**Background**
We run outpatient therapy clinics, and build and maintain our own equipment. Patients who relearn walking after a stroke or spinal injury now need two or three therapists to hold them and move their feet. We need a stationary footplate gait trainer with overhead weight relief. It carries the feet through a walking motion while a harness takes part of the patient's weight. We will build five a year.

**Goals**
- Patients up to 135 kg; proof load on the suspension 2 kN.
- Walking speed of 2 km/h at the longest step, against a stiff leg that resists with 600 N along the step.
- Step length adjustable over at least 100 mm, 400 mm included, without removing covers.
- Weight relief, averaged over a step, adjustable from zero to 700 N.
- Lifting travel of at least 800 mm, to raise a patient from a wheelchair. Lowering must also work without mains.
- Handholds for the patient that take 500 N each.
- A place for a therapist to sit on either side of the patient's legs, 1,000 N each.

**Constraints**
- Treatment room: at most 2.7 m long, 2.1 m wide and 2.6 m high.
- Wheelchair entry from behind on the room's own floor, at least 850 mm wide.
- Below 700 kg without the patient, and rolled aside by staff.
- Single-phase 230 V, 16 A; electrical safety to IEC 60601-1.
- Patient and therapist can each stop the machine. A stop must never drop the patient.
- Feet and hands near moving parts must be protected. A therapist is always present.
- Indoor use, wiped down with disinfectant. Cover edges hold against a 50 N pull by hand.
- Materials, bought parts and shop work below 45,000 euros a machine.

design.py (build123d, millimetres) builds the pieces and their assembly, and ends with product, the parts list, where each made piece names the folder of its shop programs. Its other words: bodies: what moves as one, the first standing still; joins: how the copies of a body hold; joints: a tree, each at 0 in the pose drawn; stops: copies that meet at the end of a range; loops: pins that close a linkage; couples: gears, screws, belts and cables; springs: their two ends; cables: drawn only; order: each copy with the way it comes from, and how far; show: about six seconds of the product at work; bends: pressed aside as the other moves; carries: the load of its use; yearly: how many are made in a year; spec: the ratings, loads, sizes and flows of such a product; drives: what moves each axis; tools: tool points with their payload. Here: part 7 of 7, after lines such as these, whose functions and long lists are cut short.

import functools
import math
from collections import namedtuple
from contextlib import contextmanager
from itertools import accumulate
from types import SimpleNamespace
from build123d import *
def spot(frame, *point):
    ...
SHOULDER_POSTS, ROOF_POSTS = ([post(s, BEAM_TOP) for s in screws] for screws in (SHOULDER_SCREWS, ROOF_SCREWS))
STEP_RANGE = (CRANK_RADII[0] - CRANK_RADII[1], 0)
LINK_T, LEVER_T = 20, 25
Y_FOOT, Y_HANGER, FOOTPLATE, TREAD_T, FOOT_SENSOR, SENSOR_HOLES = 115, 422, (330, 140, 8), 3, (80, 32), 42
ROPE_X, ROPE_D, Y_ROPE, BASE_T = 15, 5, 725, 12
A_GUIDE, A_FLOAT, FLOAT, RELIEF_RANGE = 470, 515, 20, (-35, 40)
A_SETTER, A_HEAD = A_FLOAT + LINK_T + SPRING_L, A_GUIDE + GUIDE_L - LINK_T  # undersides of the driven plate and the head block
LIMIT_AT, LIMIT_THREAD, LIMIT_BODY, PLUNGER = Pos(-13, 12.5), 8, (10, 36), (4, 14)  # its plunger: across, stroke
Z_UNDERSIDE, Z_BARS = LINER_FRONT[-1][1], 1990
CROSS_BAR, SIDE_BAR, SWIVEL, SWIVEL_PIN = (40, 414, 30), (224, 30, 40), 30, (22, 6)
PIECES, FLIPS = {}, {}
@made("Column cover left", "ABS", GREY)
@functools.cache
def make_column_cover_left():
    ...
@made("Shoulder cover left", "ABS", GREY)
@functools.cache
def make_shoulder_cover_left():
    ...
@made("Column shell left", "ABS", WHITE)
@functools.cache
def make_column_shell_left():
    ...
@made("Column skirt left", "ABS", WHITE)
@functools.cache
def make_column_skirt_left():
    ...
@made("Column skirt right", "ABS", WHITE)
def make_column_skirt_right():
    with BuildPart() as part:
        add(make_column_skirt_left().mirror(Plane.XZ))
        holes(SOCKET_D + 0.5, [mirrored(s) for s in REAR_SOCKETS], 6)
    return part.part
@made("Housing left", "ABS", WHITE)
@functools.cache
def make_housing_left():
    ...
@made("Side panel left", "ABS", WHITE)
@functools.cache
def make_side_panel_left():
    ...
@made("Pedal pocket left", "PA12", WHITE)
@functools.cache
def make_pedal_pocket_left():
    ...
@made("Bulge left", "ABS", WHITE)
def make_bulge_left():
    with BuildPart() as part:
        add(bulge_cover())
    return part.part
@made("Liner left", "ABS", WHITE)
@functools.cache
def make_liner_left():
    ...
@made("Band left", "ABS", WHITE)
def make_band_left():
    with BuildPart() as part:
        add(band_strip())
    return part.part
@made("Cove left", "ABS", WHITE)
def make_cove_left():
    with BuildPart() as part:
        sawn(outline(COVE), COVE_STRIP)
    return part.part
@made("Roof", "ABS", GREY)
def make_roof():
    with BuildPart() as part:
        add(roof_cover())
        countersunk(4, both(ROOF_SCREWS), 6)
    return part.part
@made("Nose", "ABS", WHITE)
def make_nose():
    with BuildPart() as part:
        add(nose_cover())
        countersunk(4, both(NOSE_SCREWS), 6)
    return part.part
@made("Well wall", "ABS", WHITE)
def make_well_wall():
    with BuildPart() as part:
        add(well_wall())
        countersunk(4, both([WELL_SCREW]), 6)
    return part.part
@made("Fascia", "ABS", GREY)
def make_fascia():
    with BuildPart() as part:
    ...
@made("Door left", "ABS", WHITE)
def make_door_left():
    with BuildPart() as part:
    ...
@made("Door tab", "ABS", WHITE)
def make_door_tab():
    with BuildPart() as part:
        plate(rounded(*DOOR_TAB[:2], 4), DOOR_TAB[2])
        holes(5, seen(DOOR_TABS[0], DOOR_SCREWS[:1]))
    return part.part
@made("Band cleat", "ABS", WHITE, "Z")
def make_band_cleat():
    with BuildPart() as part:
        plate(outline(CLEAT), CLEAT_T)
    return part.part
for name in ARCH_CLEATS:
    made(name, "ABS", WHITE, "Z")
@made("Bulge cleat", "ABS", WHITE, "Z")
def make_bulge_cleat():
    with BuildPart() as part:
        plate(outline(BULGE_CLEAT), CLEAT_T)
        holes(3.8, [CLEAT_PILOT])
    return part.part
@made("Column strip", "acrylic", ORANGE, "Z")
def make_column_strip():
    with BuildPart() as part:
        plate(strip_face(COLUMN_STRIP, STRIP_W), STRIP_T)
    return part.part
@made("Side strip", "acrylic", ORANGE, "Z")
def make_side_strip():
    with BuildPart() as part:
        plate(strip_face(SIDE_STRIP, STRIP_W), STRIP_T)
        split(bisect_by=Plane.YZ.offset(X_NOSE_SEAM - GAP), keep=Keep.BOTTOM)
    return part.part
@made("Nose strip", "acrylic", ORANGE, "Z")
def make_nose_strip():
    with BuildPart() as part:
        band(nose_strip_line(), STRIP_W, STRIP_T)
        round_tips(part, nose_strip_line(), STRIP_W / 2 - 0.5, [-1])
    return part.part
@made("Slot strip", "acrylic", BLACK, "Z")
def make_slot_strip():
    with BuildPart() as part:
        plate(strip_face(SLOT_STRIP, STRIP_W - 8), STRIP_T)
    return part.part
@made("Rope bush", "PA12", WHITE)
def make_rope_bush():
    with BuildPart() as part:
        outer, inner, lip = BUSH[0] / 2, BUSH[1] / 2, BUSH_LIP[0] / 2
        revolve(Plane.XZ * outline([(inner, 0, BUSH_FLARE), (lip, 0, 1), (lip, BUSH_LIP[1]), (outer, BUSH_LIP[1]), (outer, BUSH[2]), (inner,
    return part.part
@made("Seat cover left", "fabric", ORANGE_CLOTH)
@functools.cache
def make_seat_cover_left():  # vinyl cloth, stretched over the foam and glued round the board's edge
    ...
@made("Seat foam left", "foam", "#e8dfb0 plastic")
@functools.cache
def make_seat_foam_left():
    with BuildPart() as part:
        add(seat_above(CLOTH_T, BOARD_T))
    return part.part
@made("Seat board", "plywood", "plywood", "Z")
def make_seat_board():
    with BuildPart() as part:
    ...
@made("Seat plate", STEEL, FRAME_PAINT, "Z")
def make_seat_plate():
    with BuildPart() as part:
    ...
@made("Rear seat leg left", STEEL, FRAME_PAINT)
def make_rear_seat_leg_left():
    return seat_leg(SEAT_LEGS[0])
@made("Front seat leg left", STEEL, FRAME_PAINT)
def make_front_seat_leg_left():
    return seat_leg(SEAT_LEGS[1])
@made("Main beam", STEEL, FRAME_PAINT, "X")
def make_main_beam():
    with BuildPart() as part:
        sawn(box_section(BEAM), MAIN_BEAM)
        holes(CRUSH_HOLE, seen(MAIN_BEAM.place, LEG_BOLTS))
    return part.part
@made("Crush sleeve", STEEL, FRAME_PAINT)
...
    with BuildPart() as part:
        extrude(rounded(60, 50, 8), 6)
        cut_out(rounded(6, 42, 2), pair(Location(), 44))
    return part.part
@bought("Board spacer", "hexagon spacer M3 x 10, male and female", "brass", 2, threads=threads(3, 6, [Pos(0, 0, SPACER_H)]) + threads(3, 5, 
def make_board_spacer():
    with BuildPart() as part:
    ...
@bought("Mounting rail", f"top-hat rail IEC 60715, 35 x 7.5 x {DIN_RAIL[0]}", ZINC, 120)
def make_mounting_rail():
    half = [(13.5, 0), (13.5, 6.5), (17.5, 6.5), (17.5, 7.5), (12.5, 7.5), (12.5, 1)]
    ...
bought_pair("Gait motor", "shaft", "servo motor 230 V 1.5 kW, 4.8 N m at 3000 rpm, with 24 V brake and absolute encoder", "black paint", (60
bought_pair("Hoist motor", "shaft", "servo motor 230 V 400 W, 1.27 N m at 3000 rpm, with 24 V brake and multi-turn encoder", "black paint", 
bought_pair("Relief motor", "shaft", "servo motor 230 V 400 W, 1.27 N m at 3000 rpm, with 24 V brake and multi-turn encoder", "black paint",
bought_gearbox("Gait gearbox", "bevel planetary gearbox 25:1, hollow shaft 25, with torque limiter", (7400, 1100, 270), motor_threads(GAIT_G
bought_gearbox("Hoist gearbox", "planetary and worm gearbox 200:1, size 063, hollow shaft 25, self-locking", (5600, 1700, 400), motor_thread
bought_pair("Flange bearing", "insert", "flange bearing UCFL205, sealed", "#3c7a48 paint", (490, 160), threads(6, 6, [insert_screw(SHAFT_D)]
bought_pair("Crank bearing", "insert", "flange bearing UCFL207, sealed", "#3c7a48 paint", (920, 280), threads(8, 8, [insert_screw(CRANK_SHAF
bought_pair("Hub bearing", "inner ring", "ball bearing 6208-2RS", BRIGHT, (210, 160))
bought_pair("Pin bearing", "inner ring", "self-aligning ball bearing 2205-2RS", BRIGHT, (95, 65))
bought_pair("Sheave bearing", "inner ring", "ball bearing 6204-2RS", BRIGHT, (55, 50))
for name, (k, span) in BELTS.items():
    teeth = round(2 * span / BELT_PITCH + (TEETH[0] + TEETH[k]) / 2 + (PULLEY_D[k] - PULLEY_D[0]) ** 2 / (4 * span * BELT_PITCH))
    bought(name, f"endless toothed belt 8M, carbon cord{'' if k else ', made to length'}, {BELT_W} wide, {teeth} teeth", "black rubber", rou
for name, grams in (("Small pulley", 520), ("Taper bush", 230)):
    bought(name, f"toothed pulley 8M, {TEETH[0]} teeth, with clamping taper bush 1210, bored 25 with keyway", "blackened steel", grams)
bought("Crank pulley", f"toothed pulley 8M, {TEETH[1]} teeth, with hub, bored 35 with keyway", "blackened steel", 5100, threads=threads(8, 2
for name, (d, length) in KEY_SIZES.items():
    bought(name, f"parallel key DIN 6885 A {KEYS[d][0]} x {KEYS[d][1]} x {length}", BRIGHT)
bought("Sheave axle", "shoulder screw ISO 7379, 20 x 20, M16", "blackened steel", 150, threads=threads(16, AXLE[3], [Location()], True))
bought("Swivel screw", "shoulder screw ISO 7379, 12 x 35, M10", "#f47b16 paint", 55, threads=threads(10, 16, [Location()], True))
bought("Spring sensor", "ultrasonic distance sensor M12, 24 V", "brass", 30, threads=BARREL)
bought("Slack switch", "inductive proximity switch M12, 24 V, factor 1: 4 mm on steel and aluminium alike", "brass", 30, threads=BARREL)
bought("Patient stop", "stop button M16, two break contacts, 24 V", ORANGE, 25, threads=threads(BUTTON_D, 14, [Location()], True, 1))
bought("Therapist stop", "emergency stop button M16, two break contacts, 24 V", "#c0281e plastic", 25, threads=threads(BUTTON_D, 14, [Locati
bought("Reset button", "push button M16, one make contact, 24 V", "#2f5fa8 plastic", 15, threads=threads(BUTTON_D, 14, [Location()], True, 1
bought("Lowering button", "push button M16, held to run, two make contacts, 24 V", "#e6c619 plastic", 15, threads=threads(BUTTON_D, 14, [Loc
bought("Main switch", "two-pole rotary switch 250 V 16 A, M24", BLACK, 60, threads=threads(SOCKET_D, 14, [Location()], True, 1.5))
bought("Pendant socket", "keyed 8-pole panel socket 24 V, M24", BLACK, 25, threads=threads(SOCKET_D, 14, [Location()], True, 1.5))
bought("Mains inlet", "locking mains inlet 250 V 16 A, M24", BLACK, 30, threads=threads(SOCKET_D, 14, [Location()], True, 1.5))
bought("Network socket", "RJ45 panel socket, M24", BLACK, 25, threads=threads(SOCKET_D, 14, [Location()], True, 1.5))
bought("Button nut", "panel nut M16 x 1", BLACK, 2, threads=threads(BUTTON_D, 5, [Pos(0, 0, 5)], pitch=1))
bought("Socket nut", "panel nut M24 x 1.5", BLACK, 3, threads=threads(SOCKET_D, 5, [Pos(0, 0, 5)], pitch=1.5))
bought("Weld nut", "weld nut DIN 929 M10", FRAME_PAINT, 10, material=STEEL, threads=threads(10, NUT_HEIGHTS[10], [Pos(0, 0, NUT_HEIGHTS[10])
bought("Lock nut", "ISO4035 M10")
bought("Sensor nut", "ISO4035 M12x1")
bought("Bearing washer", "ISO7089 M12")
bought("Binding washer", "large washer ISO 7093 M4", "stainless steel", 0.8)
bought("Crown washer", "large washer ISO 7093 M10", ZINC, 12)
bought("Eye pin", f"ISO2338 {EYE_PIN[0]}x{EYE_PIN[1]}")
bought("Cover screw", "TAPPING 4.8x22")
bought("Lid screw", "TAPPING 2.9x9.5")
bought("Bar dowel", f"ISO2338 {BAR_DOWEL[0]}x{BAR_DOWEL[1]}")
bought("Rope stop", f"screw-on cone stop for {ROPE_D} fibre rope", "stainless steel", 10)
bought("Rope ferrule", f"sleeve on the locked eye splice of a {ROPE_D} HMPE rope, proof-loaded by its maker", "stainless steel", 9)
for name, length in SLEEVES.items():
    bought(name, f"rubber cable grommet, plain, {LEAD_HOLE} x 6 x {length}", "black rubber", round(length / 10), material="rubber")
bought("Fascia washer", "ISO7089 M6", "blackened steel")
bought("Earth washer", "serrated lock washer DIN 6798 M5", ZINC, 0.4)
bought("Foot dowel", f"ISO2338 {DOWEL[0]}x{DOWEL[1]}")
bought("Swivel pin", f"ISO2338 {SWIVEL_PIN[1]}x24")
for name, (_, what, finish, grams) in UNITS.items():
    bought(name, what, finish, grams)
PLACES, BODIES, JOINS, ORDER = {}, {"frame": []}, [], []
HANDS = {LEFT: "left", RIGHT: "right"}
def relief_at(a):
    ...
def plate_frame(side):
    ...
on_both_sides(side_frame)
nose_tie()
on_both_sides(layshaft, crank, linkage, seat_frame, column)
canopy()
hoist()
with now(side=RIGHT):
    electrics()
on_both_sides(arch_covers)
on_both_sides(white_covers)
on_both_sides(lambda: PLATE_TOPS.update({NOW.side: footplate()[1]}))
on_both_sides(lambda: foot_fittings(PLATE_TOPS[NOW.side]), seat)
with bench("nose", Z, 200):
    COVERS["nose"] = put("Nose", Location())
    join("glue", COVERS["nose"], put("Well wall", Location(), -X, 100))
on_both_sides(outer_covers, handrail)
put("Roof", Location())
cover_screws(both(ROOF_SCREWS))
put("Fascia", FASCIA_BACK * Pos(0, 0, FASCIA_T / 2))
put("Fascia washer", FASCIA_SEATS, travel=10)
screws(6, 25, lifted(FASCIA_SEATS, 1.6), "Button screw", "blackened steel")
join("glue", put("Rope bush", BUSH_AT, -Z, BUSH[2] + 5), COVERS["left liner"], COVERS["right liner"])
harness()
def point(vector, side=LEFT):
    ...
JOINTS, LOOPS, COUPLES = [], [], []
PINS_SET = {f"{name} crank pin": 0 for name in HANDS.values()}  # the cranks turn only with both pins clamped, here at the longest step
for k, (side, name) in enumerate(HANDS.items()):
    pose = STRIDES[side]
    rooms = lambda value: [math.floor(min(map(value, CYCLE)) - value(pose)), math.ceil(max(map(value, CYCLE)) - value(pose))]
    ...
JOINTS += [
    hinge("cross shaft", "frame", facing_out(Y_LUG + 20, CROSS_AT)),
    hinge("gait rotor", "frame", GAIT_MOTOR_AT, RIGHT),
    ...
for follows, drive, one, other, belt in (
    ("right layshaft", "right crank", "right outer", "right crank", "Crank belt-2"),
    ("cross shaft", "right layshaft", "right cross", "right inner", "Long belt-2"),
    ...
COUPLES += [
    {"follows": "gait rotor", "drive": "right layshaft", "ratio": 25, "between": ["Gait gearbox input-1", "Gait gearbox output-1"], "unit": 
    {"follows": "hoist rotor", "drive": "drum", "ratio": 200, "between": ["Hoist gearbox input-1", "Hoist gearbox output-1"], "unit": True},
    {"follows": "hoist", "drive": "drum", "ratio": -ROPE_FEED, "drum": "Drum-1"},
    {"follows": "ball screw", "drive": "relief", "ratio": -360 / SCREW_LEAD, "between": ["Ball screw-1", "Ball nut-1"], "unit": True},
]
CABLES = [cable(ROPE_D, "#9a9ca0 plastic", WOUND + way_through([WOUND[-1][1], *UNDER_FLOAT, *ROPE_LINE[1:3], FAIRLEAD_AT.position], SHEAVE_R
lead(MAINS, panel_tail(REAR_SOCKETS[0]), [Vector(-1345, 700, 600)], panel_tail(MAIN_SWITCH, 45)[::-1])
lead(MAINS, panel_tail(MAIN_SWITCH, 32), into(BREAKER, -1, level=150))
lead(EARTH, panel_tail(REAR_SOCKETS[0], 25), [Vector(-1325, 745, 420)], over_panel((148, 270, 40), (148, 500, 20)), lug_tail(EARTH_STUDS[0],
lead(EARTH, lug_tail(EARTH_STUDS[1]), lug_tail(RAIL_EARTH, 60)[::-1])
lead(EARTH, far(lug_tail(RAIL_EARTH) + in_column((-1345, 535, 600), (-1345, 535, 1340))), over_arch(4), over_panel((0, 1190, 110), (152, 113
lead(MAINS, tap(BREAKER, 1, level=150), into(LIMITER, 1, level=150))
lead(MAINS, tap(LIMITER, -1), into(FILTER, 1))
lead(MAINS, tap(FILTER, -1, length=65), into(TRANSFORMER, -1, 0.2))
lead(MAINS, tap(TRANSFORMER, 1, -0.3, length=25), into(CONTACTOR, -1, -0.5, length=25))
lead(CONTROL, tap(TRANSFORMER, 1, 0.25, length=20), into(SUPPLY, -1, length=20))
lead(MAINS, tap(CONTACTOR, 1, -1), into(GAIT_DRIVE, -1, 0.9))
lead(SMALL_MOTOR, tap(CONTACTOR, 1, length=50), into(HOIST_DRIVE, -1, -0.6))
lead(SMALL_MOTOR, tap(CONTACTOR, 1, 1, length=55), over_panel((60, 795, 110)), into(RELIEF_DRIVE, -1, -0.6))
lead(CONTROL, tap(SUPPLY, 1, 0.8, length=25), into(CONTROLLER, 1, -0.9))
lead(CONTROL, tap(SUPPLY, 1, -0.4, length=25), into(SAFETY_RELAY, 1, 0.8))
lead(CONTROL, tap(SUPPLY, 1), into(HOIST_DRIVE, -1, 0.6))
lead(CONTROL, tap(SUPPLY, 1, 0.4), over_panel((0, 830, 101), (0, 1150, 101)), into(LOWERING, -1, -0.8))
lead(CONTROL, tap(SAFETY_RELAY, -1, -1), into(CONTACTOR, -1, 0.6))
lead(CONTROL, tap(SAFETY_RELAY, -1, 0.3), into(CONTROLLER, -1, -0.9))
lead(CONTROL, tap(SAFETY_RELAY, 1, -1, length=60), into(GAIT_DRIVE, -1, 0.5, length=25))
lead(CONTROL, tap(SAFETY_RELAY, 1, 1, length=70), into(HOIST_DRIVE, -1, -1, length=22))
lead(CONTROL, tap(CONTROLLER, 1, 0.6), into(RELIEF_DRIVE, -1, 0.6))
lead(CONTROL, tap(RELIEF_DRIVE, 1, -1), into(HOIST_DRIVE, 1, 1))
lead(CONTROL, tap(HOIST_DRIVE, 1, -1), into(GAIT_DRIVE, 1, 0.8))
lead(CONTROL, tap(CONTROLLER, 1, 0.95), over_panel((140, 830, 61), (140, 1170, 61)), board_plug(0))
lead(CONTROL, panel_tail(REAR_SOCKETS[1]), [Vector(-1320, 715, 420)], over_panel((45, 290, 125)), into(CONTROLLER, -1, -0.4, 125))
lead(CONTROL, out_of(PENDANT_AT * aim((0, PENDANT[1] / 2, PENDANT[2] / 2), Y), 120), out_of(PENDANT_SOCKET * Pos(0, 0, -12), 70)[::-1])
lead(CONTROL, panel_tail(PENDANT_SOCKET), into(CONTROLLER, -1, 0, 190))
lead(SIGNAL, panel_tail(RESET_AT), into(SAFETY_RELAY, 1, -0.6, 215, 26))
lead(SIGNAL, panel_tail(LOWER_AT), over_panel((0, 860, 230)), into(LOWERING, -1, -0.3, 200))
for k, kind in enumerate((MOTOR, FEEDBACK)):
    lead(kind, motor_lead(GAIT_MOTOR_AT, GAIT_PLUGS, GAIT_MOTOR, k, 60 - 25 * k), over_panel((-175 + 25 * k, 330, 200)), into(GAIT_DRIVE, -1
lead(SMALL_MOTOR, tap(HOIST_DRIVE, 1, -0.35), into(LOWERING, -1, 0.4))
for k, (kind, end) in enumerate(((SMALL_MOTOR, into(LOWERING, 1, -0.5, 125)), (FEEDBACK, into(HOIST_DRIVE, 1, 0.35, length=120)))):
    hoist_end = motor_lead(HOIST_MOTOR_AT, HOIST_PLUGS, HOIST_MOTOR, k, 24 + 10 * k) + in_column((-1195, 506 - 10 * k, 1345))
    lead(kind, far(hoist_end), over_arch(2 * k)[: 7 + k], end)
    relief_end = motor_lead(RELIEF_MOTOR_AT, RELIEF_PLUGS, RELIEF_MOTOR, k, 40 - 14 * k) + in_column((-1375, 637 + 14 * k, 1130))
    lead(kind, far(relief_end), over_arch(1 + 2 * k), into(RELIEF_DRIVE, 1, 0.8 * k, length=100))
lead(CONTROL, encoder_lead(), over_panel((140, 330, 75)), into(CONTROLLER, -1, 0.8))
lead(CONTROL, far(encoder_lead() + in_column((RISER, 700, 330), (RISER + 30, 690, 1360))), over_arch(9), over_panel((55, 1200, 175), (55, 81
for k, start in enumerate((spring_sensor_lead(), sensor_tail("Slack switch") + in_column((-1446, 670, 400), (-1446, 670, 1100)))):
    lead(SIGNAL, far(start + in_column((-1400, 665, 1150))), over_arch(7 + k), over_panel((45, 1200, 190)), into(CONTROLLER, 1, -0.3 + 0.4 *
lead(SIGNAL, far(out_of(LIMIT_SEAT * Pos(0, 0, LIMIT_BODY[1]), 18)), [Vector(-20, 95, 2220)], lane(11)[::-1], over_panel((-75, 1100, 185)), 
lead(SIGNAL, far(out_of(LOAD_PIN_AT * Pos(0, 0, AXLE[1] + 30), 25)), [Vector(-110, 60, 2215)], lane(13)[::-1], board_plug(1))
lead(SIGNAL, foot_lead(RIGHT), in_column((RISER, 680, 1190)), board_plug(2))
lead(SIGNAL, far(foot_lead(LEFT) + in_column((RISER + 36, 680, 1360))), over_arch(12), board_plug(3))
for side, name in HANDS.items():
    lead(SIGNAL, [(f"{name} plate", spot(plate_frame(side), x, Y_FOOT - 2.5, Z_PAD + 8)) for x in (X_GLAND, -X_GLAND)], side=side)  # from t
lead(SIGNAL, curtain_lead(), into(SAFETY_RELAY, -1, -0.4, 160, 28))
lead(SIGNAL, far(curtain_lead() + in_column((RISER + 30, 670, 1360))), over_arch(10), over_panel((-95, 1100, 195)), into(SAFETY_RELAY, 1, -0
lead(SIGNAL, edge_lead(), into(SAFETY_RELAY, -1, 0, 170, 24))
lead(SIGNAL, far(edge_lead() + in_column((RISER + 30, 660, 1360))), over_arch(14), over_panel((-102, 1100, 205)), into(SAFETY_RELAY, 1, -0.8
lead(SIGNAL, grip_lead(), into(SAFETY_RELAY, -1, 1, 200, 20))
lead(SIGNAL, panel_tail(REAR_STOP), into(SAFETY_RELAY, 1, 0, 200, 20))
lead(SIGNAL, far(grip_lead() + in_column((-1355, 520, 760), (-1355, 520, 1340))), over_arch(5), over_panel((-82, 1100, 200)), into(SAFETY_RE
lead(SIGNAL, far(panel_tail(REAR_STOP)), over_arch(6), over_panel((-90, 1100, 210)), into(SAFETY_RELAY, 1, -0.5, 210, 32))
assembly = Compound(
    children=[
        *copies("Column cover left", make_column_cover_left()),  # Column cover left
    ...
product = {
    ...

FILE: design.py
    "pieces": PIECES,
    "bodies": BODIES,
    "joins": JOINS,
    "joints": JOINTS,
    "loops": LOOPS,
    "couples": COUPLES,
    "stops": [
        {"joint": "float", "at": -FLOAT, "between": ["Sliding plate-1", "Float buffer-1"]},
        {"joint": "float", "at": FLOAT, "between": ["Sliding plate-1", "Plate stop-1"]},
        {"joint": "relief", "at": RELIEF_RANGE[0], "between": ["Ball nut-1", "Ball screw-1"]},
        {"joint": "relief", "at": RELIEF_RANGE[1], "between": ["Driven plate-1", "Plate stop-3"]},
        *({"joint": "swivel", "at": end, "between": ["Swivel pin-1", "Swivel stop-1"]} for end in (-SWIVEL, SWIVEL)),
        *({"joint": "limit plunger", "at": end, "between": ["Limit switch plunger-1", "Limit switch-1"]} for end in (0, PLUNGER[1])),
        *({"joint": f"{name} crank pin", "at": end, "between": [f"Crank pin-{k + 1}", f"Crank-{k + 1}"]} for k, name in enumerate(HANDS.values()) for end in STEP_RANGE),
    ],
    "bends": [[f"Brush {name}-1", f"Plate shaft-{k + 1}"] for k, name in enumerate(HANDS.values())],
    "springs": [
        {"copy": f"Relief spring-{k + 1}", "from": ["float", point((relief_at(A_FLOAT + LINK_T) * g).position)], "to": ["driven plate", point((relief_at(A_SETTER) * g).position)]}
        for k, g in enumerate(GUIDES)
    ],
    "drives": [
        {"joint": "right crank", "by": ["Gait motor-1", "Gait motor shaft-1"], "rated": 320, "peak": 600, "speed": 240, "brake": True},
        {"joint": "drum", "by": ["Hoist motor-1", "Hoist motor shaft-1"], "rated": 114, "peak": 260, "speed": 90, "brake": True},
        {"joint": "relief", "by": ["Relief motor-1", "Relief motor shaft-1"], "rated": 1790, "peak": 5300, "speed": 200, "brake": True},
    ],
    "tools": [{"on": "Cross bar-1", "at": [ROPE_X, 0, Z_BARS], "payload_kg": 135}]
    + [{"on": f"Tread-{k + 1}", "at": point(spot(plate_frame(side), 0, Y_FOOT, 0), side), "payload_kg": 135} for k, side in enumerate(HANDS)],
    "carries": [{"on": ["Cross bar-1"], "newtons": 2000}, {"on": ["Footplate-1"], "newtons": 2000}, {"on": ["Grip-1"], "newtons": 500}, {"on": ["Seat cover left-1"], "newtons": 1000}, {"on": ["Nose plate-1"], "newtons": 1000}],
    # 230 V, 16 A: inlet, main switch, breaker, inrush limiter, filter, 3.2 kVA isolation transformer; from it the 24 V supply and,
    #   through the contactor, the three drives. Gait and relief draw 3.2 kVA at their rating; the hoist doesn't run with them.
    #   The inlet's earth has its own stud on the panel; two more earth each handrail and its column.
    #   Air comes in under the skirts and leaves by the holes in the columns' backs.
    # 24 V, 5 A: supply to controller, safety relay, drive bus and the lowering unit's charger; the controller feeds sensor board, sensors and pendant.
    # Gait motor (7.5 A, 22 A peak), hoist and relief motors (2.8 A, 8.4 A): each has a drive of its own, an orange lead
    #   for phases and brake, and a green one for its encoder. Those of the left column cross in the loom under the roof.
    # 24 V battery: the hoist motor's orange lead runs through the lowering unit. While the yellow button is held, this takes the motor
    #   off its drive, lifts the brake and lowers at 25 mm/s, whether the mains, the drive or the stop circuit is off or not.
    # Both crank encoders, spring sensor, slack switch, pendant and network socket: controller, which stops the gait if the cranks fall out of step.
    #   Load pin and foot sensors (heel and toe of a plate in parallel): sensor board. A foot that pulls on its plate with 150 N stops the gait.
    # Safety relay: the four stop buttons take the drives' torque off, set the brakes and drop the contactor; the light curtain and both sensing edges
    #   stop the gait drive. For these it tells the controller, which ramps down first. The upper limit switch waits for no ramp: the relay's own lead
    #   to the hoist drive takes the torque off and sets the brake in 60 ms, 5 mm of rope. Only the reset button arms it again.
    "cables": CABLES,
    "order": ORDER,
    "show": [
        {"move": {"drum": -495}, "seconds": 1},
        {"move": {"drum": 45}, "seconds": 1},
        {"move": {"drum": 0, "relief": -30, "float": 10, "swivel": 12}, "seconds": 0.8},
        {"move": {"right crank": 720, "swivel": -12, "float": -10, **PINS_SET}, "seconds": 4, "steady": True},
    ],
    "spec": {"size": [2380, 1860, 2325], "grams": 535000, "volts": 230, "watts": 2300},
}
